**Background**
Technicians who build and repair optical fibre lines need a battery-powered handheld fusion splicer. It joins two glass fibres in an electric arc, tests the joint and shrinks a protective sleeve over it. They work at cabinets, on ladders and at the roadside, often with the tool hanging from the neck. We are an instrument workshop and expect to build 1,500 a year.

**Goals**
- Join 0.125 mm glass with 0.25 mm coating or 0.9 mm buffer, cleaved 8 to 16 mm long.
- Bring the two ends into line within 1 micron, from up to 0.2 mm off in any direction across the fibre.
- Pull-test every joint with 2 N.
- Shrink sleeves up to 60 mm long, 3 mm across when shrunk, within 30 s of heating.
- Make 100 joints with sleeves on one charge, one every two minutes.
- Show the fibres on a 4.3 inch colour screen that can be read from above or from in front and stays where it is put.
- Let the user change the battery without tools, and worn electrodes with a screwdriver.

**Constraints**
- Closed for carrying: at most 140 mm wide, 170 mm deep and 150 mm high, without the strap and its fittings.
- At most 2 kg with battery.
- Neck strap of 20 mm webbing. Each of its two fixings must bear 30 N, three times its share of the weight.
- Outdoor work at 0 to 40 °C, in wind up to 10 m/s.
- No arc with the chamber open, even if the software hangs.
- Sockets: USB type A giving 5 V at 500 mA; 5.5 x 2.1 mm barrel plug from a 13.5 V, 5 A adaptor.
- Our moulds are milled, so deep hollows need rounded inside corners. Assembly is by hand.

The designer's answer:

**Fitting five jobs into 170 mm**

The tool has to hold a splicing chamber, a sleeve heater, a keypad, a screen and a battery. I first try everything on top. The chamber's cover needs about 75 mm of depth, the heater 29, the keypad 25 and the screen's housing 77. That is 206 mm against a limit of 170. So the screen leaves the top and hangs in front, from a hinge under the keypad. Folded, it lies against the front. It swings through 105°, from vertical to 15° above level, which serves both ways of reading. The heater sits at the rear, so the joint is lifted straight back into it.

The battery goes underneath. For 6 Ah at 11.1 V I need six round 18 x 65 mm cells of 3 Ah, or three flat ones. The flat cells need 22 mm, and the tool is already 135.5 mm high with those. Round cells in two layers, 36 mm high, would take it to about 149, right at the limit. In one layer they lie 108 x 65 mm, which leaves the pack's charger no place beside them and asks for a bay 7 mm deeper. I choose flat cells, with 2 mm above them for swelling. The pack slides out to the right. A sliding catch with 3.5 mm of stroke frees it, and a leaf spring starts it on its way.

**One micron, with two motors**

Each fibre's glass lies in a bought ceramic V-groove and its coating in a clamp behind. To correct any offset I could put one groove on two crossed slides, but the play of both slides would then sit in the joint. Instead each groove gets one direction. It stands on an aluminium arm that bends a leaf of 0.3 mm spring steel, 4 mm long between its clamps. The leaf lies 25 mm beside the fibre and 25 mm below it, so the groove moves at 45°. The other arm is the same piece turned half round, and the two directions are 90° apart.

A screw lifts each arm 50 mm from the leaf, by 0.4 mm either way. The fibre is 35.4 mm from the leaf, so it moves 0.4 x 35.4 / 50 = 0.28 mm. The leaf turns 0.008 rad over 4 mm, a strain of 0.15 x 0.008 / 4 = 0.03%, or about 60 MPa. With a 0.5 mm lead, a 1:50 gear and, I assume, 20 motor steps a turn, one step moves the fibre 0.35 micron. A coil spring holds the arm down on the nut, so thread play stays on one side.

Two microscope cameras look up along the same two directions. Their 7 mm bores point at the arc from one aluminium block, which also carries the electrodes, so one piece sets both views and the arc's place. Small sprung fingers in the cover hold the glass in its grooves with about 0.1 N, lightly enough for it to slide.

**Feeding and pulling**

Each clamp rides on a miniature ball rail and moves 3 mm inward and 0.5 mm outward between hard stops. If the motor pulled the joint through its screw, the force would depend on how far the coating gives. So the nut only pushes. A spring of 0.4 mm wire returns the clamp, and when the nut backs off, the spring alone pulls. Its rate is 70,000 x 0.4⁴ / (8 x 5.2³ x 10) = 0.16 N/mm. It is 26 mm long when free. Compressed by 15.5 to 19 mm, it gives 2.5 to 3.0 N. A spring 22.5 mm long would give 1.9 N at the outer end of the stroke, and about 0.2 N of drag would leave 1.7 N, 0.3 N too little for the pull test.

The clamp's steel seat is grooved for 0.25 mm on one face and 0.9 mm on the other, and is turned over by hand. Both faces put the fibre at the same height.

**Seven kilovolts and 200 °C**

The electrodes are 2 mm tungsten rods, 1.5 mm apart. A collar on each drops into a pocket of its holder and sets the gap, so a new electrode needs no adjustment. Two PEEK screws hold the cap over it. The rod is 8 mm above the earthed block and about 7 mm from the nearest arm, so the 7 kV strike puts about 1 kV/mm across the air.

Two switches in series feed the arc. A reed beside one cover magnet works the first without software; the controller, reading a Hall sensor beside the other, works the second. Against wind, the cover's rim overlaps a wall on the deck, and foam squeezed by 30% closes on the fibre at each side. A tub under the deck, with the mechanism's bed as its floor, keeps out the fan's draught.

The heater is a 40 W foil round a thin aluminium trough, 64 mm long and 6 mm wide inside. Its body is glass-filled PPS, because the case's PC-ABS would soften beside 200 °C. The electrode holders are of PPS too.

**Making 1,500 a year**

- Case parts, cover and screen housing are moulded in flame-retardant PC-ABS, mostly 2 mm thick. They need draft, rounded hollows and slides for side openings. The upright outer corners of keypad ledge and heater body, up to 17 mm high, are still square and need a radius for milled moulds.
- Chassis and outer panels are 1.5 mm 5052 aluminium, laser cut, bent and painted. Holes stay clear of the bends.
- Bed, optics block, stages and arms are milled from 6061. Locating holes are cut in one set-up or reamed in a jig.
- The cover's pin, the motors' nuts and the screen's shaft are turned, the nuts and shaft from hexagon bar so that their hexagons come free; the shaft's end flats are milled.
- Motors, rails, cameras, screen, cells, grooves, electrodes and arc supply are bought.

I build the mechanism on its bed first. The V-grooves are bonded once arms, clamps and cameras are in place, on one straight gauge wire held in the middle of both views, so the alignment travel isn't spent on tolerances. Keypad, heater, fan, mechanism and cover then go on the deck. The base takes battery plug, ejector and catch, then chassis, front panel, screen and boards. The deck is plugged in and lowered, the side panels close the case, and strap and battery follow.

**Against the brief**

- Size: met. 124 x 151 x 135.5 mm of 140 x 170 x 150, over screw heads, keypad ledge, feet and the cover's finger lip.
- Mass: met, at an estimated 1.5 kg of 2 kg.
- Fibres: met. The groove block is relieved from 7.5 mm outward, so the coating of an 8 mm cleave clears it. The clamp starts 17.5 mm from the arc and feeds inward, which suits 16 mm.
- Alignment: range met, 0.28 mm for 0.2 mm. One micron is to be tested.
- Pull test: force not yet shown. At the outer end of the stroke the spring gives 2.5 N, and about 0.2 N of drag leaves 2.3 N. The drag is to be measured; with up to 0.4 N of it, 2 N remains. A spring a tenth weak leaves 2.0 N even at 0.2 N of drag, so its drawing must ask for 2 N plus the measured drag at 10.5 mm length. At the inner end the clamps must hold 3.0 - 0.2 = 2.8 N. Clamp grip is to be tested.
- Sleeves: 60 mm fits. Trough, foil and sleeve take roughly 2.7 J/K x 200 K = 540 J from 0 °C, or 13.5 s at 40 W before losses. The time, and the polycarbonate lid's temperature, are to be tested.
- Charge: to be tested. A cycle takes about 0.55 Wh (6 W for 120 s, 40 W for 30 s, and the arc). The pack is specified at 6,000 mAh, and 66.6 / 0.55 gives 121 joints. That asks 490 Wh/l of its room; 7,800 mAh would ask 630 Wh/l, which ordinary flat cells don't give. A hundred joints need 55 Wh, 83% of the pack; measure that at 0 °C too, where cells give less. If it falls short, the pack needs more room.
- Screen: angles met. Friction of about 0.25 N m holds a moment of about 0.07 N m; to be tested for wear.
- Battery without tools: met. Electrodes: met, two screws each.
- Strap: met in the anchor (29 MPa) and the ring (about 120 MPa), against a yield of about 205 MPa. The bought hooks and the clinch nuts in the panel are to be pull-tested.
- Wind: to be tested.
- Heat: to be tested. I estimate 91 °C at the hottest regulator in 40 °C air.
- Arc lockout: to be tested. Reed and Hall sensor are in place, but the board's circuit isn't drawn here, and the angle at which the switches let go has to be measured.
- Sockets: the right panel has both openings; the sockets and the 5 V, 500 mA supply aren't in the model yet. With heater, arc and USB on, the tool takes an estimated 63.5 W of the adaptor's 67.5 W, before regulator losses. These have to be worked out; if they exceed 4 W, the pack must help or heater and arc take turns. Little is left for charging at that moment.

design.py (build123d, millimetres) builds the pieces and their assembly, and ends with product, the parts list, where each made piece names the folder of its shop programs. Its other words: bodies: what moves as one, the first standing still; joins: how the copies of a body hold; joints: a tree, each at 0 in the pose drawn; stops: copies that meet at the end of a range; couples: gears, screws, belts and cables; followers: pushed along until they touch; springs: their two ends; cables: drawn only; order: each copy with the way it comes from, and how far; show: about six seconds of the product at work; bends: pressed aside as the other moves; in_place: wound, tied or threaded where it sits; yearly: how many are made in a year; spec: the ratings, loads, sizes and flows of such a product; turn: leaves its place by turning; tools: tool points with their payload. Part 1 of 3:

FILE: design.py
"""Handheld optical fibre fusion splicer."""
from functools import cache
from math import cos, radians, sin, tan

from build123d import *

ADD, CUT, COMMON = Mode.ADD, Mode.SUBTRACT, Mode.INTERSECT
SIDES = (1, -1)  # right, left
DRAFT, SHUT_OFF, WALL, SHEET = 0.7, 3, 2, 1.5

# Case
HALF, FRONT, REAR, CORNER = 61, -66, 68, 4.5
FOOT_Z, BASE_Z, PANEL_Z, DECK_Z = 3, 31.5, 104.5, 107
SEAM_Y, SEAM_GAP, RETURN_X = -56.5, 0.3, 50
SIDE_SCREW_Y, LOW_SCREW_Z, TOP_SCREW_Z = 49, 36.5, 101
USB_PORT, DC_PORT = (-19, 48.7, 14, 6.5), (14.5, 51.5, 9, 11)  # y, z, width, height; USB type A, barrel plug 5.5 x 2.1
FEET = [(x, y) for x in (48, -48) for y in (-52.5, 54.5)]

# Chassis
FLOOR_HALF, FLOOR_WIDE, FOLD_HALF, STRIP_X, FLANGE_Y = 52, 58, 41, 53.5, 42
FLOOR_SCREWS, PILOT_END = [(x, y) for x in (47, -47) for y in (-60, 62)], BASE_Z - 10
BOARD_SCREWS = [(x, y) for x in (50, -50) for y in (-37, 26)]
ARC_Y, ARC_SCREW_X, BOARD_Z = 47, 28, BASE_Z + 12
SKIN_SCREWS = [(30, 44), (-30, 44)]
FLEX_SLOT, LEAD_SLOT = (90, 16, 8), (-55, -25, 8, 16)
VENTS, VENT_SIZE = [(6 * i, 80) for i in range(-5, 6)], (3, 24)

# Battery bay
BAY_Y, BAY_END, BAY_Z, PACK_WALL, RIB = (-56.2, 5), -53.5, FOOT_Z + WALL, 1.2, 1.5
PACK_TOP, CAP_X, GRIP_Y, GRIP_Z = BASE_Z - 0.2, 58.7, 18.5, 8
MOUTH_X, PLUG_Y, PLUG_Z, OVERTRAVEL, SWELL = CAP_X - 0.2, -25, 23, 0.8, 2
BARB, BARB_RAMP, BARB_Z = 2.9, 25, 12
EJECTOR, EJECTOR_X, EJECTOR_Y, EJECTOR_R = (0.2, 26), (-58.75, -54.9), (-11, 4.4), 1
CATCH_END, CATCH_STROKE, CATCH_X, CATCH_FRAME, CATCH_SEAT, CATCH_Z = 32, 3.5, (55.2, 58.4), (12, 36), 48, 18
CATCH_GATE = (sum(CATCH_X) / 2 + 0.6, CATCH_FRAME[1] - 3)  # under the runner

# Keypad ledge
LEDGE_HALF, LEDGE_FRONT, LEDGE_Z, LEDGE_WALL, KEY_Z, KEY_SKIN = 61.7, -81.3, 93, 1.8, 112, 2.2
NOTCH_HALF, NOTCH_Y, NOTCH_Z = 23.2, -77.5, 107.5
MAT, KEY_WEB, KEY_BOARD, KEY_RISE, OVERLAY = 1.6, 0.5, 1, 1.3, 0.5
SWITCH_ROOM, KEY_NUB = (4.4, 3.6, 2.3), (1.8, 2)  # round a switch 3 x 2.5 x 1.6
ROUND_KEYS, ROUND_KEY_D = [(-48.5, -64.3), (48.5, -64.3)], 14.5
TEXT_KEYS, TEXT_KEY = [(-3 + 17 * i, y) for i in range(3) for y in (-62, -71)], (12, 5.5)
ARROW_KEYS = [(-25.2 + dx, -65.3 + dy, turn) for dx, dy, turn in ((0, 6, 0), (-8.3, 0, 90), (0, -6, 180), (8.3, 0, 270))]
KEYS = sorted(key[:2] for key in ROUND_KEYS + TEXT_KEYS + ARROW_KEYS)
ARROW = [(-2, -3), (2, -3), (4.3, 0), (2.8, 3), (-2.8, 3), (-4.3, 0)]
KEY_SCREWS = [(-40, -72.2), (40, -72.2), (-12.5, -58.4), (22.5, -58.4)]
KEY_FIELD = (-57.5, 57.5, -75.2, -55.3)
KEY_BOARD_Z = KEY_Z - KEY_SKIN - MAT - KEY_BOARD

# Display: x across, y up the screen, z toward the reader, from the pivot
PIVOT_Y, PIVOT_Z, TILT, DEPTH = -73.7, 99.7, 11, 6.5
SCREEN_HALF, SCREEN_SPAN, TONGUE, PICTURE_Y = 59.7, (-92.5, -15.5), 22.7, -52.7
LENS, WINDOW, LCD = (111, 67, 1), (96, 55), (105.5, 67.2, 3)
BADGE, BADGE_Y = (33, 12.5, 0.5), -8
CORNER_SCREWS = [(s * 55.2, y) for s in SIDES for y in (-20.5, -87.5)]
SHELL_SCREWS = CORNER_SCREWS + [(s * x, y) for s in SIDES for x, y in ((15, -9), (27, -19.2))]
HEX_AF, EAR_X, SHAFT_HALF, THREAD_X, FLAT_X, FLAT = 7, 23.3, 33, 25.2, 24.6, 1.5
KEYED_WASHER, DISC, DISCS = (9, 1), (8, 4.2, 0.3, 0.36), 3  # in series; a disc is 0.55 high when free, and gives 118 N at 0.36
BRACKET_W, BRACKET_END, BRACKET_SCREW_X = 10, 45, (32, 40)

# Wind cover
HINGE_Y, HINGE_Z, HINGE_R, HINGE_PIN = -42, 114.5, 5, 4
LUG_X, MID_LUG, LUG_FOOT, SHOULDER = (20.8, 26.5), 3.4, 2, (3.2, 2.5)
PIN_HEAD, PIN_SLOT, PIN_CENTRE, PIN_PLAY, PIN_LEAD = (6.5, 1.2), (1, 0.6), 0.8, 0.05, 0.4
COVER_Z, COVER_Y, COVER_OPEN = DECK_Z + 0.2, (-21, 22.5), 105
COVER_STEPS = [(53.5, 117.8, 125, 118.5), (42, 120.5, 128, 122), (35.5, 125.3, 130.6, 126)]  # half width; height at front, crown, rear
ROOF_AT, ROOF_SLOPE, LIP_Y = (-19.5, 130.2), 6, 27.5
LIP_STEP, LIP_HALF, LIP_T = (16, 0.4), 24.9, 2.2
PLATE, PLATE_Y = (48, 19.5, 1), 1.7
INLET_HALF, INLET_X, INLET_Z, INLET_SLOT = 9, (52.3, 55.8), 112, 1.1
FOAM, FOAM_X, ANVIL_Z, SEAL_SEAT = (4, 9, 3), 49.3, 112.9, 115  # squeezed by 30 %
COVER_MAGNETS, MAGNET, KEEPER = [(45.5, 14.6), (-45.5, 14.6)], (5, 3), (5, 2)
LAMP_Z, LAMP_BOARD, LAMP_SCREW_X, PRESSER_X, SLEEVE_TOP = 123, (32, 27, 1), 12.5, 5.5, 129.7
PRESSER = [(3.2, 0, 11.7), (4.1, 11.7, 13.2), (2.5, 13.2, 15.6)]  # diameter, from, to

# Splicing mechanism, with y from the fibre
FIBRE_Y, FIBRE_Z = -4, 113
BED_Z, BED, TUB_WALL = 88, (103, 84, 6), 1.4
BED_SCREWS = [(x, y) for x in (48, -48) for y in (38.5, -38.5)]
ARM = FIBRE_Z - BED_Z  # the flexure lies as far beside the fibre as under it, so the groove moves at 45 degrees
STAND_X, STAND_W, STAND_TOP, STAND_BACK, STAND_BELLY, PLUNGER_TOP = 10.5, 7, 109, 96, 92.5, 91
LEAF, LEAF_SPAN, LEAF_FREE, LEAF_SCREW_Y, FOOT_SCREW_Y = 0.3, (-37.5, -6), 4, (-29.5, -35), (-20.5, -12.5)
DOWEL, LEAF_DOWELS, FOOT_DOWELS, OPTICS_DOWEL_Y = (2, 5), [(4, -35), (-4, -35)], [(0, -16.5), (0, -8.5)], 11.5
DOWEL_SLOT, DOWEL_DEPTH = 2.6, 3.2
RETURN_Y, RETURN_LENGTH, ALIGN = 10, 5.5, 0.4
PLUNGER_AF, PLUNGER_HEX, PLUNGER_BORE, PLUNGER_SLOT = 6, 3.2, 5, (9, 6.05)
PLUNGER_L = PLUNGER_TOP - (BED_Z - BED[2] + ALIGN)
CAMERA_WINDOW, STAND_POCKET = (8.4, 14.8), (8.5, 23, 3)
OPTICS_W, OPTICS_TOP, OPTICS_SOLE, OPTICS_SCREW_Y, OPTICS_THREAD, VEE_DEPTH, VEE_FLOOR = 12, 104, 14, 6.5, 7.6, 24.5, 16
BARREL, BARREL_FLAT, LOCK_AT, CAMERA_SEAT = 7, 3.1, 22, (ARM + OPTICS_SOLE) * cos(radians(45))
MOTOR_HOLES, MOTOR_FLANGE, MOTOR_D, LEAD, FEED_Y, FEED_Z = 20, 1.8, 15, 0.5, 19, 96.5
RAIL, RAIL_Z, CARRIAGE_W = (25, 5, 3.6), BED_Z - 0.5, 12
GUIDE_ROOM = 0.2  # rail and carriage are screwed down against one wall of their slots, and have this room at the other
CHANNEL_Y = (-CARRIAGE_W / 2, CARRIAGE_W / 2 + GUIDE_ROOM)
STAGE_L, STAGE_X, STAGE_Z, STAGE_LOW, STAGE_FRONT, FEED = 16, 27, RAIL_Z + 6, 92, -11.5, (-0.5, 3)
STOP_X = (STAGE_X - STAGE_L / 2 - FEED[1], STAGE_X + STAGE_L / 2 - FEED[0])
CRADLE_T, CRADLE_W, CRADLE_LIP, CRADLE_H, CRADLE_SCREW_X, CRADLE_SINK = 3, 25, 1.5, 12.5, (20, 31.5), 1
RAIL_SCREW_X, CARRIAGE_SCREW_Y, STAGE_SEAT_Z = (STAGE_X - 7.5, STAGE_X + 7.5), 4, STAGE_Z + 8.6
NUT_AF, NUT_L, NUT_PLAY, SPINDLE_HOLE = 6, 7, 0.1, 4
NUT_POCKET = (FEED_Y - 4, FEED_Y + 8, 2.1)  # from, to, corner
CLAMP_PIN, CLAMP_R, CLAMP_SPAN, CLAMP_T, CLAMP_EAR = (10, 109.5), 3.5, (-12.3, 15.4), 1, 8.4
STAGE_MAGNETS, MAGNET_SEAT_Z, SMALL_MAGNET = [(4.6, -8.1), (-4.6, -8.1)], 110.7, (3, 2)
SEAT, SEAT_CHEEK, SEAT_MAGNET, COATINGS = (19, 5, 3), 1.5, (4.5, 0), (0.25, 0.9)
SEAT_SLOT = SEAT[1] + 0.12
HOME_FEED_Y, HOME_ALIGN_Y, SENSOR = -8.8, 17.5, (4, 3, 1.5)
ARC_GAP, ELECTRODE_D, ELECTRODE_END, COLLAR = 1.5, 2, 18.5, (3.4, 12.5, 15)
HOLDER_HALF, HOLDER_Y, HOLDER_T, HOLDER_SCREW, HOLDER_PEG_Y = 9, (10, 22.3), 3.5, (3.8, 20), 17
CONTACT, CONTACT_T, CAP_GAP, CAP_TOP, ARC_LEAD = (-3, 7.8, 15.3, 18), 0.3, 0.2, 3.3, (7.5, 16.7)
LEAD_NOTCHES = [(20, 41), (0, 41), (20, -41), (0, -41), (-20, -41), (51, HOME_FEED_Y), (-51, HOME_FEED_Y)]

# Oven
OVEN_HALF, OVEN_Y, OVEN_Z, CHANNEL_Z, TROUGH_Y = 58, (44.5, 62), 122, 125.4, 53.5
OVEN_PIN, OVEN_LUG_R, SPLIT_X, OVEN_LUG_X, OVEN_OPEN = (65, 118.5), 3, 40.3, ((38.8, 41.8), (55, 58)), 115
LID_Z, LID_WALL, PANE, PANE_Y, CLAMP_LEDGE, TOOTH_X = 129.7, 1.8, (65, 9.5, 1.5), 54.5, (59.2, 128.9), 60.4
PANE_Z = LID_Z + 0.8 - PANE[2]
TROUGH_L, TROUGH_W, TROUGH_H, TROUGH_T, TROUGH_Z, TROUGH_END = 64, 6, 4.9, 0.4, 119.6, 37.3
TROUGH_SCREWS, TROUGH_HOLE, HEATER = [(34.8, TROUGH_Y), (-34.8, TROUGH_Y)], 2.8, (60, 4, 0.25)
OVEN_SCREWS, OVEN_MAGNET, FIBRE_PAD, EAR_HOLE = [(46, 57), (-46, 57)], (50, 47.8), (14, 4, 1), 2.4
LID_MAGNETS = [(35.5, 47.2), (-35.5, 47.2)]
FAN_Y, FAN_Z, FAN_SCREWS = 52, 99.5, [(10, 42), (-10, 62)]

# Boards
MAIN_BOARD, KEY_SOCKET, LAMP_SOCKET, LUG_T = (-55, 57.5, -55, 33, 1.6), (39.2, -59), (8.5, 9), 0.5
LAMP_LEAD, HEATER_LEAD, SWITCH_LEAD, HALL, REED = (12, -33.7), (-14.5, TROUGH_Y), (42.6, 5.5), (-47.2, 8), (47.2, 6.5)
SOCKETS = {"battery": (-48, -22), "heater": (-33, 27), "arc": (-16, 28), "fan": (-3, 28), "hall": (14, 28), "reed": (23, 28), "lamp": (35, -29), "keys": (37, -38),
           "left feed": (-7, 15), "left align": (7, 15), "right align": (21, 15), "right feed": (35, 15),
           "left feed home": (-47, -50), "left align home": (-37, -50), "right align home": (32, 28), "right feed home": (47, -50),
           "front camera": (-21, -48), "rear camera": (-1, -48), "display": (20, -48)}

# Strap
ANCHOR_Y, ANCHOR_HALF, ANCHOR_Z, ANCHOR_T, ANCHOR_TAB = -4, 18, (92.5, 102.5), 1.2, 15
ANCHOR_SCREW, ANCHOR_KNEE, ANCHOR_JOG, ANCHOR_RAMP, CURL_R, CURL_TIP = (13, 97), 99.2, 35, 4.4, 1.5, 1.4
RING_WIRE, RING_R, RING_CORNER, RING_GAP, RING_TILT = 2.5, 12.5, 4, 0.4, 28
RING_X = HALF + 2 * ANCHOR_T * (1 - cos(radians(ANCHOR_JOG))) + ANCHOR_RAMP * sin(radians(ANCHOR_JOG)) - CURL_R * cos(radians(ANCHOR_JOG))
RING_Z = ANCHOR_KNEE + (2 * ANCHOR_T + CURL_R) * sin(radians(ANCHOR_JOG)) + ANCHOR_RAMP * cos(radians(ANCHOR_JOG))
WEBBING, EYE_HALF, EYE_DROP = (20, 1.2), 13.5, 10
HOOK_L, HOOK_THROAT, HOOK_SWING, HOOK_LEAN, SWIVEL = 14, (-7, -1.5), 12, -2, 45


# Features, added to the piece that is being built

def pad(x0, x1, y0, y1, z0, z1, r=0, draft=0, mode=ADD):
    """A block that narrows by the draft from z0 toward z1."""
    with BuildSketch(Plane.XY.offset(z0)) as s:
        with Locations(((x0 + x1) / 2, (y0 + y1) / 2)):
            RectangleRounded(abs(x1 - x0), abs(y1 - y0), r) if r else Rectangle(abs(x1 - x0), abs(y1 - y0))
    return extrude(s.sketch, z1 - z0, taper=draft, mode=mode)


def room(x0, x1, y0, y1, z0, z1, r, cove):
    """A moulded hollow from its mouth at z0, rounded in its corners and at its floor."""
    with BuildPart() as p:
        pad(x0, x1, y0, y1, z0, z1, r, 0.5)
        fillet(p.edges().group_by(Axis.Z)[-1 if z1 > z0 else 0], cove)
    add(p.part, mode=CUT)


def posts(points, d, z0, z1, draft=0, mode=ADD):
    """Round bosses or holes, d across at z0."""
    end = d / 2 - abs(z1 - z0) * tan(radians(draft))
    planes = [Plane((x, y, z0), z_dir=(0, 0, z1 - z0)) for x, y in points]
    add([Solid.make_cone(d / 2, end, abs(z1 - z0), at) if draft else Solid.make_cylinder(d / 2, abs(z1 - z0), at) for at in planes], mode=mode)


def rod(at, way, d, length, mode=ADD):
    add(Solid.make_cylinder(d / 2, length, Plane(at, z_dir=way)), mode=mode)


def across(profile, x0, x1, mode=ADD):
    """A profile in y and z, drawn along x."""
    return extrude(profile.moved(Plane.YZ.offset(x0).location), x1 - x0, dir=(1, 0, 0), mode=mode)


def upright(plan, z0, z1, draft=0, mode=ADD):
    return extrude(plan.moved(Pos(0, 0, z0)), z1 - z0, taper=draft, mode=mode)


def outline(*corners):
    """A flat face through corners (u, v) or (u, v, radius); (u, v, "arc") lies on an arc between its neighbours."""
    with BuildSketch(mode=Mode.PRIVATE) as s:
        with BuildLine():
            for a, b, c in zip(corners, corners[1:] + corners[:1], corners[2:] + corners[:2]):
                if "arc" in b:
                    ThreePointArc(a[:2], b[:2], c[:2])
                elif "arc" not in a:
                    Line(a[:2], b[:2])
        make_face()
        for u, v, r in (c for c in corners if len(c) == 3 and "arc" not in c):
            fillet(s.vertices().sort_by_distance((u, v, 0))[0], r)
    face = s.face()
    return face if face.normal_at().Z > 0 else -face


def both_sides(*corners):
    """An outline that is symmetric about u = 0, from its right half."""
    return outline(*corners, *[(-c[0], *c[1:]) for c in corners[::-1] if c[0]])


def shrunk(face, inset):
    return Face(face.outer_wire().offset_2d(-inset, Kind.INTERSECTION)) if inset else face


def polar(centre, r, angle):
    return centre[0] + r * cos(radians(angle)), centre[1] + r * sin(radians(angle))


def facing(at, way=(0, 0, 1)):
    return Plane(at, z_dir=way).location


def plate(w, d, t, r=0):
    with BuildPart() as p:
        pad(-w / 2, w / 2, -d / 2, d / 2, 0, t, r)
    return p.part


def stepped(*steps, bore=0):
    """A round piece along z from (diameter, from, to)."""
    with BuildPart() as p:
        for d, z0, z1 in steps:
            posts([(0, 0)], d, z0, z1)
        if bore:
            Hole(bore / 2)
    return p.part


# Case

def bay_mouth():
    """In y and z: the opening for pack and catch."""
    y0 = BAY_Y[0]
    return outline((y0, BASE_Z), (y0 + 0.3, FOOT_Z), (GRIP_Y, FOOT_Z), (GRIP_Y, BAY_Z), (GRIP_Y + 1, GRIP_Z), (CATCH_END, GRIP_Z), (CATCH_END + 0.3, BASE_Z))


def make_base():
    (y0, y1), x, rib, back = BAY_Y, HALF - WALL, RIB + 0.3, BAY_END - 0.2
    with BuildPart() as p:
        pad(-HALF, HALF, FRONT, REAR, BASE_Z, FOOT_Z, CORNER, 0.5)
        chamfer(p.edges().group_by(Axis.Z)[0], 1)
        room(-x, x, FRONT + WALL, y0 - rib, BASE_Z, BAY_Z, CORNER - WALL, WALL / 2)  # the walls between the rooms guide and stop the pack
        room(-x, x, y1 + RIB, REAR - WALL, BASE_Z, BAY_Z, CORNER - WALL, WALL / 2)
        room(-x, back - 1.4, y0, EJECTOR_Y[0] - 1 - RIB, BASE_Z, BAY_Z, 1.5, WALL / 2)
        room(back, HALF + 2, y0, y1, BASE_Z, BAY_Z, 1.2, WALL / 4)
        pad(-x, back + 4, EJECTOR_Y[0] - 1.2, y1, BASE_Z, BAY_Z, 1.2, 0.5, CUT)  # flat floors for the ejector and the catch
        pad(barb_root() - 1.5, x, y1 - 2, CATCH_SEAT + 1, BASE_Z, BAY_Z, draft=0.5, mode=CUT)
        pad(EJECTOR_X[0] + 1, EJECTOR_X[0] + 1 + RIB, EJECTOR_Y[0] + 1, EJECTOR_Y[1] - 0.6, BAY_Z, BAY_Z + 6, draft=0.5)  # keeps the ejector at the wall
        pad(BAY_END - 3, BAY_END + 1, PLUG_Y - 8.3, PLUG_Y + 8.3, BASE_Z, PLUG_Z, draft=1, mode=CUT)
        pad(CATCH_X[0] - 0.2 - rib, CATCH_X[0] - 0.2, CATCH_FRAME[0] - rib, CATCH_SEAT + 1, BAY_Z, BASE_Z, draft=0.5)  # track of the catch
        pad(CATCH_X[0] - 1, CATCH_X[1] - 1, CATCH_FRAME[0] - rib, CATCH_FRAME[0], BAY_Z, BASE_Z, draft=0.5)
        pad(CATCH_X[1] - 0.2 - RIB, CATCH_X[1] - 0.2, y1 + 0.2, CATCH_FRAME[0] - 0.5, BAY_Z, BARB_Z - 0.5, draft=0.5)  # backs the catch's nose
        pad(CATCH_X[0] - 1, HALF - 1, CATCH_SEAT, CATCH_SEAT + rib, BAY_Z, BASE_Z, draft=0.5)
        u, y = CATCH_GATE
        pad(u - 1.2, u + 1.2, y - 2, y + CATCH_STROKE + 2, BAY_Z, BAY_Z - 0.6, 0.5, mode=CUT)  # the catch's gate scar runs here
        posts(FLOOR_SCREWS, 6, BAY_Z, BASE_Z, 0.5)
        for u, y in FLOOR_SCREWS:
            pad(u - 3, u + 3, y, FRONT + 1 if y < 0 else REAR - 1, BAY_Z, BASE_Z, draft=0.5)
        posts(FLOOR_SCREWS, 2.4, BASE_Z, PILOT_END, 0.5, CUT)
        posts(FLOOR_SCREWS, 4, FOOT_Z, PILOT_END - WALL, 1, CUT)
        pad(CAP_X - OVERTRAVEL, CAP_X, y0 + 0.3, 0.3 - GRIP_Y, FOOT_Z, BAY_Z + 1, mode=CUT)  # the pack's lip stops here
        across(bay_mouth(), MOUTH_X, HALF + 1, CUT)
    return p.part

def make_chassis():
    # Floor and end walls of one sheet; the walls' flanges take the side screws
    x, y0, y1, t = HALF - SHEET, FRONT + SHEET, REAR - SHEET, SHEET
    with BuildPart() as p:
        pad(-x, x, y0, y1, BASE_Z + 0.2, PANEL_Z, 2 * t)
        pad(t - x, x - t, y0 + t, y1 - t, BASE_Z, PANEL_Z, t, mode=CUT)
        pad(-HALF, HALF, -FLANGE_Y, FLANGE_Y, BASE_Z, PANEL_Z, mode=CUT)
        pad(-STRIP_X, STRIP_X, FRONT, REAR, BASE_Z, BASE_Z + 2 * t, mode=CUT)
        top = BASE_Z + 3 * t
        across(outline((y0, top), (y0, BASE_Z, 2 * t), (y1, BASE_Z, 2 * t), (y1, top), (y1 - t, top), (y1 - t, BASE_Z + t, t),
                       (y0 + t, BASE_Z + t, t), (y0 + t, top)), -FOLD_HALF, FOLD_HALF)
        pad(-FLOOR_HALF, FLOOR_HALF, y0 + 2 * t, y1 - 2 * t, BASE_Z, BASE_Z + t)
        pad(-FLOOR_WIDE, FLOOR_WIDE, 2 - FLANGE_Y, FLANGE_Y - 2, BASE_Z, BASE_Z + t)
        for s in SIDES:
            pad(s * (FOLD_HALF + t), s * FLOOR_HALF, y0 + t, y1 - t, BASE_Z, BASE_Z + t)
        posts(FLOOR_SCREWS, 3.2, BASE_Z, BASE_Z + t, mode=CUT)
        posts([*BOARD_SCREWS, (ARC_SCREW_X, ARC_Y), (-ARC_SCREW_X, ARC_Y)], 4.2, BASE_Z, BASE_Z + t, mode=CUT)
        with BuildSketch(Plane.XY.offset(BASE_Z)):
            with Locations(LEAD_SLOT[:2]):
                Rectangle(*LEAD_SLOT[2:])
        extrude(amount=t, mode=CUT)
        for y in (SIDE_SCREW_Y, -SIDE_SCREW_Y):
            rod((-HALF, y, LOW_SCREW_Z), (1, 0, 0), 4.2, 2 * HALF, CUT)
            rod((-HALF, y, TOP_SCREW_Z), (1, 0, 0), 3.4, 2 * HALF, CUT)
        extrude(front_holes(4.2).moved(Plane.XZ.offset(-y0).location), -t, mode=CUT)
        with BuildSketch(Plane.XZ.offset(-y1)):
            with Locations(*VENTS):
                SlotOverall(VENT_SIZE[1], VENT_SIZE[0], rotation=90)
        extrude(amount=t, mode=CUT)
    return p.part

def front_holes(low_d):
    # Screw holes and the slot for the display's cable, in x and z
    with BuildSketch() as s:
        with Locations(*[(side * x, PIVOT_Z) for side in SIDES for x in BRACKET_SCREW_X]):
            Circle(1.7)
        with Locations(*SKIN_SCREWS):
            Circle(low_d / 2)
        with Locations((0, FLEX_SLOT[0])):
            SlotOverall(*FLEX_SLOT[1:])
    return s.sketch


def case_skin(y0, y1):
    """The blue sheet round the chassis, between two stations."""
    pad(-HALF, HALF, FRONT, REAR, BASE_Z, PANEL_Z, CORNER)
    pad(SHEET - HALF, HALF - SHEET, FRONT + SHEET, REAR - SHEET, BASE_Z, PANEL_Z, CORNER - SHEET, mode=CUT)
    pad(-HALF, HALF, y0, y1, BASE_Z, PANEL_Z, mode=COMMON)


def make_front_panel():
    with BuildPart() as p:
        case_skin(FRONT, SEAM_Y)
        for s in SIDES:
            pad(s * STRIP_X, s * HALF, FRONT, SEAM_Y, LEDGE_Z - SEAM_GAP, PANEL_Z, mode=CUT)
        extrude(front_holes(3.4).moved(Plane.XZ.offset(-FRONT).location), -SHEET, mode=CUT)
    return p.part


def side_holes(side):
    """In y and z; the ports are on the right."""
    with BuildSketch() as s:
        with Locations(*[(k * SIDE_SCREW_Y, z) for k in SIDES for z in (LOW_SCREW_Z, TOP_SCREW_Z)]):
            Circle(1.7)
        with Locations(*[(ANCHOR_Y + k * ANCHOR_SCREW[0], ANCHOR_SCREW[1]) for k in SIDES]):
            Circle(2.1)
        for y, z, w, h in (USB_PORT, DC_PORT) if side > 0 else ():
            with Locations((y, z)):
                RectangleRounded(w, h, 0.8)
    return s.sketch


def make_side_panel(side):
    with BuildPart() as p:
        case_skin(SEAM_Y + SEAM_GAP, REAR)
        pad(side * RETURN_X, side * HALF, FRONT, REAR, BASE_Z, PANEL_Z, mode=COMMON)
        across(side_holes(side), side * (HALF - SHEET), side * HALF, CUT)
    return p.part


# Deck and keypad

def key_plan(grow=0):
    with BuildSketch() as s:
        with Locations(*ROUND_KEYS):
            Circle(ROUND_KEY_D / 2)
        with Locations(*TEXT_KEYS):
            RectangleRounded(*TEXT_KEY, 1)
        for x, y, turn in ARROW_KEYS:
            with Locations(Location((x, y), turn)):
                add(outline(*[(u, -v, 1) for u, v in ARROW]))
        if grow:
            offset(amount=grow)
    return s.sketch


def ledge_plan(inset):
    """The keypad's field, whose rear edge dips in front of the cover's hinge."""
    x, y = 59.3 - inset, -50 - inset
    return outline((-x, -77.3 + inset, 3), (x, -77.3 + inset, 3), (x, y, 7), (30, y), (0, y - 4.5, "arc"), (-30, y), (-x, y, 7))


def notch(z1, mode):
    pad(-NOTCH_HALF, NOTCH_HALF, LEDGE_FRONT - 5, NOTCH_Y, LEDGE_Z, z1, draft=-DRAFT, mode=mode)


def ledge_step():
    """In y and z: the ledge's rear edge from below, which leans because the mould parts along it"""
    y = SEAM_Y - 0.15
    return (y - (PANEL_Z - LEDGE_Z) * tan(radians(SHUT_OFF)), LEDGE_Z), (y, PANEL_Z)


def ledge_back(z):
    """The inside of the ledge's front wall at that height; it leans because the mould shuts on it in the notch."""
    return LEDGE_FRONT + LEDGE_WALL + (z - LEDGE_Z) * tan(radians(SHUT_OFF)), z


def tub():
    # Shuts the arc chamber off from the case, with the bed as its floor, and braces the bed's bosses
    x, y0, y1, y, r = BED[0] / 2, FIBRE_Y - BED[1] / 2, FIBRE_Y + BED[1] / 2, FIBRE_Y + FEED_Y, MOTOR_D / 2 + 0.2
    with BuildPart() as p:
        pad(-x, x, y0, y1, PANEL_Z, BED_Z, 3.5, 0.5)
        pad(TUB_WALL - x, x - TUB_WALL, y0 + TUB_WALL, y1 - TUB_WALL, BED_Z, PANEL_Z, 2, 0.5, CUT)
        across(outline((y - r - 0.1, BED_Z), (y + r + 0.1, BED_Z), (y + r, FEED_Z), (y, FEED_Z + r, "arc"), (y - r, FEED_Z)), -HALF, HALF, CUT)
        for u, v in LEAD_NOTCHES:
            pad(u - 2, u + 2, FIBRE_Y + v - 2, FIBRE_Y + v + 2, BED_Z, BED_Z + 2.2, draft=2, mode=CUT)
    return p.part


def make_deck():
    under = KEY_Z - KEY_SKIN
    with BuildPart() as p:
        pad(-LEDGE_HALF, LEDGE_HALF, LEDGE_FRONT, SEAM_Y + 2, LEDGE_Z, KEY_Z, draft=DRAFT)
        chamfer(p.edges().group_by(Axis.Z)[-1].sort_by(Axis.Y)[:3], 2.2)
        across(outline(*ledge_step(), (SEAM_Y, KEY_Z), (SEAM_Y + 3, KEY_Z), (SEAM_Y + 3, LEDGE_Z)), -HALF - 1, HALF + 1, CUT)
        with BuildPart():
            upright(both_sides((HALF + 0.2, SEAM_Y - 2), (HALF + 0.2, REAR + 0.2, CORNER)), PANEL_Z, DECK_Z)
            chamfer(edges().group_by(Axis.Z)[-1], 0.8)
        upright(ledge_plan(0), KEY_Z, DECK_Z - 1, -15)
        pad(LEDGE_WALL - LEDGE_HALF, LEDGE_HALF - LEDGE_WALL, LEDGE_FRONT + LEDGE_WALL, SEAM_Y + 1, LEDGE_Z, PANEL_Z, draft=DRAFT, mode=CUT)
        pad(-58.5, 58.5, LEDGE_FRONT + WALL + 0.2, KEY_FIELD[3] + 0.3, PANEL_Z, under, 1, DRAFT, CUT)
        for s in SIDES:
            pad(s * 30, s * 52, KEY_FIELD[3] - 2, -51.3, PANEL_Z, under, 1, DRAFT, CUT)
        across(outline(ledge_back(LEDGE_Z), ledge_back(under), (LEDGE_FRONT + 1, under)), 1 - LEDGE_HALF, LEDGE_HALF - 1)
        pad(-NOTCH_HALF - WALL, NOTCH_HALF + WALL, LEDGE_FRONT + 1, NOTCH_Y + WALL, NOTCH_Z, under)
        notch(KEY_Z, CUT)
        posts(KEY_SCREWS, 4.4, under, under - MAT)
        posts(KEY_SCREWS, 1.3, under - MAT, KEY_Z, mode=CUT)
        # wind wall inside the cover's rim
        wall = both_sides((12, -30), (16, -18), (51, -18, 2), (51, 20.1, 2))
        upright(wall, DECK_Z, DECK_Z + 2.8)
        upright(shrunk(wall, 1.3), DECK_Z, DECK_Z + 2.8, mode=CUT)
        posts(COVER_MAGNETS, KEEPER[0] + 3.5, DECK_Z, DECK_Z + KEEPER[1])
        posts(COVER_MAGNETS, KEEPER[0] + 0.1, DECK_Z, DECK_Z + KEEPER[1], mode=CUT)
        for s in SIDES:
            pad(s * INLET_X[0], s * INLET_X[1], FIBRE_Y - INLET_HALF, FIBRE_Y + INLET_HALF, DECK_Z, INLET_Z, draft=2)
            pad(s * 52, s * 57, FIBRE_Y - 2.5, FIBRE_Y + 2.5, INLET_Z - INLET_SLOT, INLET_Z, mode=CUT)
            pad(s * (FOAM_X - 1.8), s * (FOAM_X + 1.6), FIBRE_Y - 5, FIBRE_Y + 5, DECK_Z, ANVIL_Z, draft=1)  # the foam shuts on it
            pad(s * 31, s * 57, -45.5, -28, DECK_Z, DECK_Z - 0.7, 5, 65, CUT)  # finger dishes
            pad(s * 44, s * 53.5, 24, 32, DECK_Z, DECK_Z - 0.7, 2, 55, CUT)
            pad(s * 14, s * 38.5, FIBRE_Y + CLAMP_SPAN[0] - 0.3, FIBRE_Y + 18, PANEL_Z, DECK_Z, 1, mode=CUT)  # openings for the mechanism
            for y in (SIDE_SCREW_Y, -SIDE_SCREW_Y):
                pad(s * 53.5, s * (HALF - 2 * SHEET), y - 4, y + 4, PANEL_Z, TOP_SCREW_Z - 4, draft=0.5)
                rod((s * 53, y, TOP_SCREW_Z), (s, 0, 0), 4, 6, CUT)
        pad(-15, 15, FIBRE_Y - 5, FIBRE_Y + 5, PANEL_Z, DECK_Z, mode=CUT)
        pad(-9.5, 9.5, FIBRE_Y - 22.6, FIBRE_Y + 22.6, PANEL_Z, DECK_Z, 1, mode=CUT)
        add(tub())
        bosses = [(x, FIBRE_Y + y) for x, y in BED_SCREWS]
        posts(bosses, 6.4, PANEL_Z, BED_Z, DRAFT)
        posts(bosses, 2.4, BED_Z, PANEL_Z - 0.5, 0.5, CUT)
        pad(-12.5, 12.5, FAN_Y - 12.5, FAN_Y + 12.5, PANEL_Z, FAN_Z, 2, DRAFT)  # fan duct
        pad(-11, 11, FAN_Y - 11, FAN_Y + 11, FAN_Z, PANEL_Z, 1, DRAFT, CUT)
        posts(FAN_SCREWS, 4.6, PANEL_Z, FAN_Z, DRAFT)
        posts(FAN_SCREWS, 1.7, FAN_Z, PANEL_Z + 1.5, 0.5, CUT)
        pad(-10, 10, TROUGH_Y - 6, TROUGH_Y + 5.5, PANEL_Z, DECK_Z, 2, mode=CUT)
        posts(OVEN_SCREWS, 3.2, PANEL_Z, DECK_Z, mode=CUT)
        posts([(x, HINGE_Y) for x in (sum(LUG_X) / 2, 0, -sum(LUG_X) / 2)], 2.4, PANEL_Z, DECK_Z, mode=CUT)
        for x, y, w, d in ((*LAMP_LEAD, 6.5, 5), (*SWITCH_LEAD, 5, 8.5), (-SWITCH_LEAD[0], SWITCH_LEAD[1], 5, 8.5)):  # these pass the leads' plugs
            pad(x - w / 2, x + w / 2, y - d / 2, y + d / 2, PANEL_Z, DECK_Z, 0.5, mode=CUT)
        pad(HEATER_LEAD[0] - 2, -9, TROUGH_Y - 3.3, TROUGH_Y + 3.3, FAN_Z, DECK_Z, draft=DRAFT, mode=CUT)  # the heater's plug passes the duct, its leads lie here
        upright(key_plan(0.3), under, KEY_Z, mode=CUT)
    return p.part


def make_key_mat():
    z = KEY_BOARD_Z + KEY_BOARD
    with BuildPart() as p:
        pad(*KEY_FIELD, z, z + MAT, 1)
        upright(key_plan(), z + MAT, KEY_Z + KEY_RISE)
        chamfer(p.edges().group_by(Axis.Z)[-1], 0.3)
        upright(key_plan(1.2), z, z + MAT - KEY_WEB, mode=CUT)  # leaves the web that each key springs on
        pad(-28, 38, KEY_FIELD[2], -74, z, z + MAT - KEY_WEB, mode=CUT)
        with BuildSketch(Plane.XY.offset(z)):  # room for the switches
            with Locations(*KEYS):
                RectangleRounded(*SWITCH_ROOM[:2], 0.5)
        extrude(amount=SWITCH_ROOM[2], mode=CUT)
        posts(KEYS, KEY_NUB[0], z + KEY_NUB[1], z + SWITCH_ROOM[2])
        posts(KEY_SCREWS, 4.7, z, z + MAT, mode=CUT)
    return p.part


def make_key_board():
    with BuildPart() as p:
        pad(*KEY_FIELD, 0, KEY_BOARD, 1)
        posts(KEY_SCREWS, 2.2, 0, KEY_BOARD, mode=CUT)
    return p.part


def make_overlay():
    with BuildPart() as p:
        upright(ledge_plan(0.8), 0, OVERLAY)
        upright(key_plan(0.3), 0, OVERLAY, mode=CUT)
    return p.part


# Display

def shell_body(inset):
    """Half of the display's housing, from the seam outward."""
    y0, y1 = SCREEN_SPAN
    with BuildPart() as p:
        pad(inset - SCREEN_HALF, SCREEN_HALF - inset, y0 + inset, y1 - inset, 0, DEPTH - inset, 5 - inset, 1)
        chamfer(p.edges().group_by(Axis.Z)[-1], 2.2 - inset / 2)
        with BuildPart():
            r = DEPTH - inset
            across(outline((y1 - 6, 0), (r, 0), (*polar((0, 0), r, 45), "arc"), (0, r), (y1 - 6, r)), -TONGUE, TONGUE)
            pad(inset - TONGUE, TONGUE - inset, y0, 2 * DEPTH, 0, DEPTH, draft=1, mode=COMMON)
    return p.part


def shaft_seat():
    r = (HEX_AF - 0.06) / 2  # the screws draw the shells tight on the hexagon
    with BuildPart() as p:
        across(both_sides((r / cos(radians(30)), 0), (r * tan(radians(30)), r)), -HALF, HALF)
        pad(-EAR_X - 1, EAR_X + 1, -DEPTH, DEPTH, 0, DEPTH, draft=2 * SHUT_OFF, mode=COMMON)
    return p.part


def half_shell():
    """Shell with the seat of the hinge shaft."""
    add(shell_body(0))
    add(shell_body(WALL), mode=CUT)
    with BuildPart():  # ribs that share the shaft's torque
        for x in (-15, -10, 10, 15):
            pad(x - 0.6, x + 0.6, -6.2, DEPTH, 0, DEPTH, draft=-0.5)
        add(shell_body(WALL / 2), mode=COMMON)
    add(shaft_seat(), mode=CUT)


def make_bezel():
    floor = DEPTH - LENS[2] - WALL
    with BuildPart() as p:
        half_shell()
        pad(1.5 - SCREEN_HALF, SCREEN_HALF - 1.5, SCREEN_SPAN[0] + 1.5, SCREEN_SPAN[1] - 1.5, floor, DEPTH - 1.5, 3.5)
        for x, y in CORNER_SCREWS:
            pad(x * 0.98, x * 1.055, y - 2.9, y + 2.9, floor, 0, 1, 1)
        for s in SIDES:  # gussets at the tongue's root
            pad(s * (TONGUE - WALL), s * (TONGUE + 3), -21.3, SCREEN_SPAN[1] - 1, floor, 0, draft=0.5)
        posts(SHELL_SCREWS, 4.6, DEPTH - WALL, -2.5, 0.5)
        posts(SHELL_SCREWS, 1.8, -2.5, floor, 0.5, CUT)
        pad(-LENS[0] / 2 - 0.3, LENS[0] / 2 + 0.3, PICTURE_Y - LENS[1] / 2 - 0.3, PICTURE_Y + LENS[1] / 2 + 0.3, DEPTH - LENS[2], DEPTH, 3.3, mode=CUT)
        pad(-WINDOW[0] / 2, WINDOW[0] / 2, PICTURE_Y - WINDOW[1] / 2, PICTURE_Y + WINDOW[1] / 2, floor, DEPTH, mode=CUT)
        pad(-BADGE[0] / 2 - 0.2, BADGE[0] / 2 + 0.2, BADGE_Y - BADGE[1] / 2 - 0.2, BADGE_Y + BADGE[1] / 2 + 0.2, DEPTH - BADGE[2], DEPTH, 1.2, mode=CUT)
    return p.part


def make_display_back():
    with BuildPart() as p:
        half_shell()
        with BuildPart():
            posts(SHELL_SCREWS, 7.8, 2.5, DEPTH)
            for s in SIDES:  # the tongue's walls run on as ribs
                pad(s * (TONGUE - 1.7), s * (TONGUE - 0.3), SCREEN_SPAN[0], SCREEN_SPAN[1], 0, DEPTH, draft=-0.5)
            add(shell_body(WALL / 2), mode=COMMON)
        posts(SHELL_SCREWS, 5, 0, 2.5, DRAFT, CUT)
        posts(SHELL_SCREWS, 2.5, 2.5, DEPTH, mode=CUT)
        posts(SHELL_SCREWS, 4.6, 4.4, DEPTH, mode=CUT)
        pad(-FLEX_SLOT[1] / 2, FLEX_SLOT[1] / 2, -13, -6.5, DEPTH - WALL, DEPTH, 2, mode=CUT)
    return p.part


def make_hinge_shaft():
    # Brass hexagon that the two shells grip; M4 and a flat at both ends
    with BuildPart() as p:
        posts([(0, 0)], 4, -SHAFT_HALF, SHAFT_HALF)
        chamfer(p.edges().filter_by(GeomType.CIRCLE), 0.5)
        with BuildSketch():
            RegularPolygon(HEX_AF / 2, 6, major_radius=False)
        extrude(amount=EAR_X, both=True)
        for s in SIDES:
            pad(FLAT, 2, -2, 2, s * FLAT_X, s * SHAFT_HALF, mode=CUT)
    return p.part


def make_keyed_washer():
    # Turns with the shaft and rubs on the bracket, so the nut feels no torque
    with BuildPart() as p:
        add(stepped((KEYED_WASHER[0], 0, KEYED_WASHER[1]), bore=4.15))
        pad(FLAT + 0.1, 2.5, -2, 2, 0, KEYED_WASHER[1])
    return p.part


def make_hinge_bracket():
    # From the front panel's face, at the height of the pivot
    t, reach, r = SHEET, PIVOT_Y - FRONT, BRACKET_W / 2
    with BuildPart() as p:
        upright(outline((BRACKET_END, 0), (EAR_X, 0, 2 * t), (EAR_X, reach), (EAR_X + t, reach), (EAR_X + t, -t, t), (BRACKET_END, -t)), -r, r)
        rod((EAR_X, reach, 0), (1, 0, 0), BRACKET_W, t, ADD)
        across(outline((reach, -r), (0, -r), (0, r), (reach, r), (reach - r, 0, "arc")), EAR_X, BRACKET_END, COMMON)
        rod((EAR_X, reach, 0), (1, 0, 0), 4.1, t, CUT)
        for x in BRACKET_SCREW_X:
            rod((x, 0, 0), (0, -1, 0), 4.2, t, CUT)
    return p.part


# Wind cover

def roof(y):
    return ROOF_AT[1] + (y - ROOF_AT[0]) * tan(radians(ROOF_SLOPE))


def nose_plan(front):
    return both_sides((LUG_X[0] - 0.3, front), (LUG_X[0] - 0.3, -33.5, 4), (27.5, -23.5, 8), (25.5, COVER_Y[1]))


def cover_band(plan, profile, inset):
    """A side profile inside a drafted plan; the inset gives the room under it."""
    with BuildPart() as p:
        across(shrunk(profile, inset), -HALF, HALF)
        upright(shrunk(plan, inset), COVER_Z, roof(LIP_Y), 1, COMMON)
    return p.part


def cover_body(inset):
    """The stepped wings and the middle hood."""
    (y0, y1), low, r = COVER_Y, COVER_Z - 10, WALL / 2 if inset else 1.2
    with BuildPart() as p:
        for x, front, crown, rear in COVER_STEPS:
            band = cover_band(both_sides((x, y0, 3 + inset / 4), (x, y1 - 0.2, 3 + inset / 4)),
                              outline((y0 - 1, low), (y1 + 1, low), (y1 + 1, rear), ((y0 + y1) / 2, crown, "arc"), (y0 - 1, front)), inset)
            add(band.fillet(r, band.faces().sort_by(Axis.Z)[-1].edges()))
        hood = cover_band(nose_plan(HINGE_Y + HINGE_R - inset if inset else HINGE_Y - 1.5),
                          outline((HINGE_Y - 2, low), (y1 + 1, low), (y1 + 1, roof(y1 + 1)), (*ROOF_AT, 6), (-24, 128.6, 4), (-33, 121.7, 1.5), (HINGE_Y - 2, HINGE_Z + 4.5)), inset)
        rims = [e for e in hood.edges() if e.length > 30 and e.center().Z > ROOF_AT[1] - inset and (inset or abs(e.center().X) > 1)]
        add(hood.fillet(r, rims))
    return p.part


def lug_slot(mode):
    pin, r, front, top = (HINGE_Y, HINGE_Z), HINGE_R + 0.4, HINGE_Y - 2 * HINGE_R, HINGE_Z + 8
    with BuildPart() as p:
        y, z = polar(pin, r, 42)  # below this the slot opens into the hollow
        across(outline((front, COVER_Z), (y + 2, COVER_Z), (y + 1.8, z), (y, z), (*polar(pin, r, 50), "arc"), polar(pin, r, 60), (HINGE_Y + r / 2, top), (front, top)), -HALF, HALF)
        pad(-MID_LUG - 0.5, MID_LUG + 0.5, front - 1, 0, COVER_Z, top, draft=DRAFT, mode=COMMON)
    add(p.part, mode=mode)

def inlet_notch(side, mode):
    half, front = INLET_HALF + 0.6, FIBRE_Y - INLET_HALF - 1.2  # the front edge swings past the inlet block's corner
    across(outline((front - 0.1, COVER_Z), (FIBRE_Y + half + 0.1, COVER_Z), (FIBRE_Y + half - 0.2, INLET_Z + 0.3), (FIBRE_Y + 2.6, INLET_Z + 0.3), (FIBRE_Y + 2.5, FIBRE_Z),
                   (FIBRE_Y, FIBRE_Z + 2.4, "arc"), (FIBRE_Y - 2.5, FIBRE_Z), (FIBRE_Y - 2.6, INLET_Z + 0.3), (front + 0.2, INLET_Z + 0.3)), side * 51, side * 57, mode)


def under_lip(mode):
    """The room under the finger lip; its sides lean because the mould shuts on them."""
    top = roof(LIP_Y) - LIP_T
    x = LIP_HALF + (top - COVER_Z) * tan(radians(SHUT_OFF))
    pad(-x, x, COVER_Y[1] - WALL - 0.2, LIP_Y + 30, COVER_Z, top, draft=SHUT_OFF, mode=mode)


def under_heel(mode):
    # The knuckles' heel meets the hinge block's shoulder when the cover is open
    pin, heel, back, core = (HINGE_Y, HINGE_Z), -50 - COVER_OPEN, HINGE_Y + HINGE_R + 0.4, HINGE_R - 1.3
    across(outline(polar(pin, core, heel), polar(pin, 8, heel), (HINGE_Y - 7, COVER_Z), (back + 0.3, COVER_Z), (back, HINGE_Z - 2.1),
                   polar(pin, core, -35), (HINGE_Y, HINGE_Z - core, "arc")), -2 * HALF, 2 * HALF, mode)

def make_cover():
    pin, y1 = (HINGE_Y, HINGE_Z), COVER_Y[1]
    with BuildPart() as p:
        add(cover_body(0))
        with BuildPart():  # knuckles
            rod((-HALF, *pin), (1, 0, 0), 2 * HINGE_R, 2 * HALF)
            upright(nose_plan(HINGE_Y - 2 * HINGE_R), COVER_Z, roof(0), 1, COMMON)
        with BuildPart():  # wedge on the nose
            across(outline((-40, 119), (-30, 121), (-24, 126.5), (-24, 127.6), (-32, 127), (-40, 120.8)), -12, 12)
            upright(both_sides((5, -42), (7.2, -31.5), (11.8, -21)), 119, 130, 10, COMMON)
        with BuildPart():  # finger lip
            y, up = LIP_STEP
            across(outline((y - up, COVER_Z), (y1, COVER_Z), (y1 + 0.3, roof(y1) - LIP_T), (LIP_Y, roof(LIP_Y) - LIP_T), (LIP_Y, roof(LIP_Y) + up, 1), (y + up, roof(y) + up), (y - up, roof(y) - up)), -HALF, HALF)
            pad(-LIP_HALF, LIP_HALF, y - 4, LIP_Y, COVER_Z, roof(LIP_Y) + up, 3, mode=COMMON)
        with BuildPart():  # the wall under it
            across(outline((y1 - 2, COVER_Z), (y1, COVER_Z), (y1 + 0.3, roof(y1) - LIP_T), (y1 - 2, roof(y1) - LIP_T)), -HALF, HALF)
            under_lip(COMMON)
        for s in SIDES:
            pad(s * 52, s * 55.3, FIBRE_Y - 6.3, FIBRE_Y + 6.3, INLET_Z, 121, 1, 2)
        add(cover_body(WALL), mode=CUT)
        pad(-4, 4, -33, -25, COVER_Z, 124, 1, 1, CUT)  # cores the wedge
        with BuildPart():  # bosses and the ribs that carry the seals
            posts([(s * PRESSER_X, FIBRE_Y) for s in SIDES], 6.4, LAMP_Z + LAMP_BOARD[2], roof(0), -DRAFT)
            posts([(s * LAMP_SCREW_X, FIBRE_Y) for s in SIDES], 4.4, LAMP_Z + LAMP_BOARD[2], roof(0), -DRAFT)
            posts(COVER_MAGNETS, MAGNET[0] + 2.4, DECK_Z + 2.2, roof(0), -DRAFT)
            for s in SIDES:
                for y in (FIBRE_Y - 3.5, FIBRE_Y, FIBRE_Y + 3.5):
                    pad(s * (FOAM_X - FOAM[0] / 2), s * 53, y - 0.55, y + 0.55, SEAL_SEAT, roof(0), draft=-0.5)
            add(cover_body(WALL / 2), mode=COMMON)
        posts([(s * PRESSER_X, FIBRE_Y) for s in SIDES], 4.3, LAMP_Z + LAMP_BOARD[2], SLEEVE_TOP, 0.5, CUT)
        posts([(s * LAMP_SCREW_X, FIBRE_Y) for s in SIDES], 1.8, LAMP_Z + LAMP_BOARD[2], SLEEVE_TOP + 0.4, 0.5, CUT)
        posts(COVER_MAGNETS, MAGNET[0] + 0.1, DECK_Z + 2.2, DECK_Z + 2.2 + MAGNET[1], mode=CUT)
        posts(COVER_MAGNETS, MAGNET[0] - 1, DECK_Z + 2.2 + MAGNET[1], 119.5, DRAFT, CUT)
        under_heel(CUT)
        rod((-HALF, *pin), (1, 0, 0), HINGE_PIN + 0.2, 2 * HALF, CUT)
        lug_slot(CUT)
        for s in SIDES:
            inlet_notch(s, CUT)
    return p.part


def make_hinge_block():
    """From the pin's axis."""
    r, foot = HINGE_R, DECK_Z - HINGE_Z
    with BuildPart() as p:
        across(outline((-r, foot), (r, foot), (r, 0), (0, r, "arc"), (-r, 0)), -LUG_X[1], LUG_X[1])
        for s in SIDES:
            pad(s * MID_LUG, s * LUG_X[0], -r, r, foot + LUG_FOOT, r, mode=CUT)
            pad(s * (MID_LUG + 4), s * (LUG_X[0] - 4), SHOULDER[0], r, foot, -SHOULDER[1])  # the open cover's stop
            rod((s * sum(LUG_X) / 2, 0, 0), (0, -1, 0), 2, r, CUT)
        rod((-HALF, 0, 0), (1, 0, 0), HINGE_PIN, 2 * HALF, CUT)
        posts([(x, 0) for x in (sum(LUG_X) / 2, 0, -sum(LUG_X) / 2)], 2, foot, 0, mode=CUT)
    return p.part


def make_cover_pin():
    (d, high), end = PIN_HEAD, LUG_X[1]
    with BuildPart() as p:
        add(stepped((HINGE_PIN - PIN_PLAY, -end, end), (d, end, end + high)))
        chamfer(p.edges().group_by(Axis.Z)[0], PIN_LEAD)
        pad(-d, d, -PIN_SLOT[0] / 2, PIN_SLOT[0] / 2, end + high - PIN_SLOT[1], end + high, mode=CUT)
        add(Solid.make_cone(PIN_CENTRE, 0, PIN_CENTRE, Plane.XY.offset(-end)), mode=CUT)  # for the lathe's centre
    return p.part


def make_lamp_board():
    # Carries the two lamps and guides the pressers
    with BuildPart() as p:
        add(plate(*LAMP_BOARD, 2))
        posts([(s * PRESSER_X, 0) for s in SIDES], PRESSER[0][0] + 0.1, 0, LAMP_BOARD[2], mode=CUT)
        posts([(s * LAMP_SCREW_X, 0) for s in SIDES], 2.2, 0, LAMP_BOARD[2], mode=CUT)
    return p.part


# Splicing mechanism, with x and y from the arc; the left stand is the right one turned half round

def turned_pair(*points):
    return [(s * x, s * y) for s in SIDES for x, y in points]


def bed_holes():
    """Diameter and places of each kind of hole."""
    return {"screws": (3.4, BED_SCREWS + turned_pair((0, OPTICS_SCREW_Y))),
            "rails": (2.4, [(s * x, 0) for s in SIDES for x in RAIL_SCREW_X]),
            "cradles": (2.4, [(s * x, FEED_Y) for s in SIDES for x in CRADLE_SCREW_X]),
            "plungers": (PLUNGER_BORE, turned_pair((STAND_X, ARM))),
            "dowels": (DOWEL[0], turned_pair((0, OPTICS_DOWEL_Y), *[(STAND_X + x, y) for x, y in LEAF_DOWELS])),
            "threads": (2, turned_pair(*[(STAND_X, y) for y in (*LEAF_SCREW_Y, RETURN_Y, ARM - MOTOR_HOLES / 2, ARM + MOTOR_HOLES / 2)]))}


def bed_pockets():
    """Plan and depth of each kind of pocket; a negative depth is cut from below. A camera's window steps with its slant."""
    pockets, t = {}, BED[2]
    for name, centre, size, r, depth in (
            ("camera window", (0, ARM + t / 4), CAMERA_WINDOW, 3, t / 2),
            ("pocket under a flexure", (STAND_X, (STAND_POCKET[1] - LEAF_FREE) / 2 - ARM), STAND_POCKET[:2], 1.6, STAND_POCKET[2]),
            ("slot for a rail", (STAGE_X, GUIDE_ROOM / 2), (RAIL[0] + 3.4, RAIL[1] + GUIDE_ROOM), 1.6, BED_Z - RAIL_Z),
            ("lower half of a camera window", (0, ARM + 3 * t / 4), CAMERA_WINDOW, 3, -t / 2),
            ("slot for a plunger", (STAND_X, ARM), PLUNGER_SLOT, 1.6, -PLUNGER_HEX - 2 * ALIGN)):
        with BuildSketch() as s:
            with Locations(*turned_pair(centre)):
                RectangleRounded(*size, r)
        pockets[name] = s.sketch, depth
    return pockets


def make_bed():
    t, pockets, holes = BED[2], bed_pockets(), bed_holes()
    with BuildPart() as p:
        pad(-BED[0] / 2, BED[0] / 2, -BED[1] / 2, BED[1] / 2, -t, 0, 3.5)
        for plan, depth in pockets.values():
            face = 0 if depth > 0 else -t
            upright(plan, face, face - depth, mode=CUT)
        for d, places in holes.values():
            posts(places, d, -t, 0, mode=CUT)
        posts(holes["cradles"][1], 4.5, -t, CRADLE_SINK - t, mode=CUT)
    return p.part


def optics_profile():
    top = OPTICS_TOP - FIBRE_Z
    return both_sides((0, -ARM), (OPTICS_SOLE, -ARM), (ARM, -OPTICS_SOLE), (HOLDER_Y[1] + 0.7, top), (VEE_DEPTH + top, top),
                      (VEE_DEPTH - VEE_FLOOR, -VEE_FLOOR, 3.2), (0, -VEE_FLOOR))


def camera_way(side):
    return Vector(0, side, -1).normalized()


def dowel_slot():
    """The rear dowel places the optics block; the front one, in this slot, only keeps it square."""
    with BuildSketch(mode=Mode.PRIVATE) as s:
        with Locations((0, -OPTICS_DOWEL_Y)):
            SlotOverall(DOWEL_SLOT, DOWEL[0] + 0.02, rotation=90)
    return s.face()


def make_optics_block():
    """Holds both cameras, 90 degrees apart, and both electrodes. From the arc."""
    with BuildPart() as p:
        across(optics_profile(), -OPTICS_W / 2, OPTICS_W / 2)
        for s in SIDES:
            rod((0, 0, 0), camera_way(s), BARREL, 40, CUT)
            rod(camera_way(s) * LOCK_AT, (1, 0, 0), 2, OPTICS_W, CUT)
            posts([(k * HOLDER_SCREW[0], s * HOLDER_SCREW[1]) for k in SIDES], 2, OPTICS_TOP - FIBRE_Z, OPTICS_TOP - FIBRE_Z - 5.5, mode=CUT)
            posts([(k * HOLDER_SCREW[0], s * HOLDER_PEG_Y) for k in SIDES], DOWEL[0], OPTICS_TOP - FIBRE_Z, OPTICS_TOP - FIBRE_Z - DOWEL_DEPTH, mode=CUT)
            posts([(0, s * OPTICS_SCREW_Y)], 3, -ARM, OPTICS_THREAD - ARM, mode=CUT)
        posts([(0, OPTICS_DOWEL_Y)], DOWEL[0], -ARM, DOWEL_DEPTH - ARM, mode=CUT)
        upright(dowel_slot(), -ARM, DOWEL_DEPTH - ARM, mode=CUT)
    return p.part


def stand_profile():
    sole, belly, heel = BED_Z + LEAF, STAND_BELLY, LEAF_FREE / 2 - ARM
    return outline((heel, sole), (LEAF_SPAN[1], sole), (-1, belly, 2), (ARM - 4, belly, 2), (ARM, PLUNGER_TOP, "arc"), (ARM + 4, belly), (ARM + 4, STAND_BACK),
                   (3.5, STAND_BACK, 2.2), (3.5, STAND_TOP), (-3.5, STAND_TOP), (-3.5, STAND_BACK + 3, 2.2), (-7, STAND_BACK, 2.2), (heel, STAND_BACK))


def make_stand():
    with BuildPart() as p:
        across(stand_profile(), -STAND_W / 2, STAND_W / 2)
        posts([(0, y) for y in FOOT_SCREW_Y] + FOOT_DOWELS, 2, BED_Z, STAND_BACK + 0.2, mode=CUT)
        posts([(0, HOME_ALIGN_Y)], SMALL_MAGNET[0] + 0.1, STAND_BELLY, STAND_BELLY + SMALL_MAGNET[1], mode=CUT)
        posts([(0, RETURN_Y)], 2.6, BED_Z, STAND_BACK, mode=CUT)
    return p.part
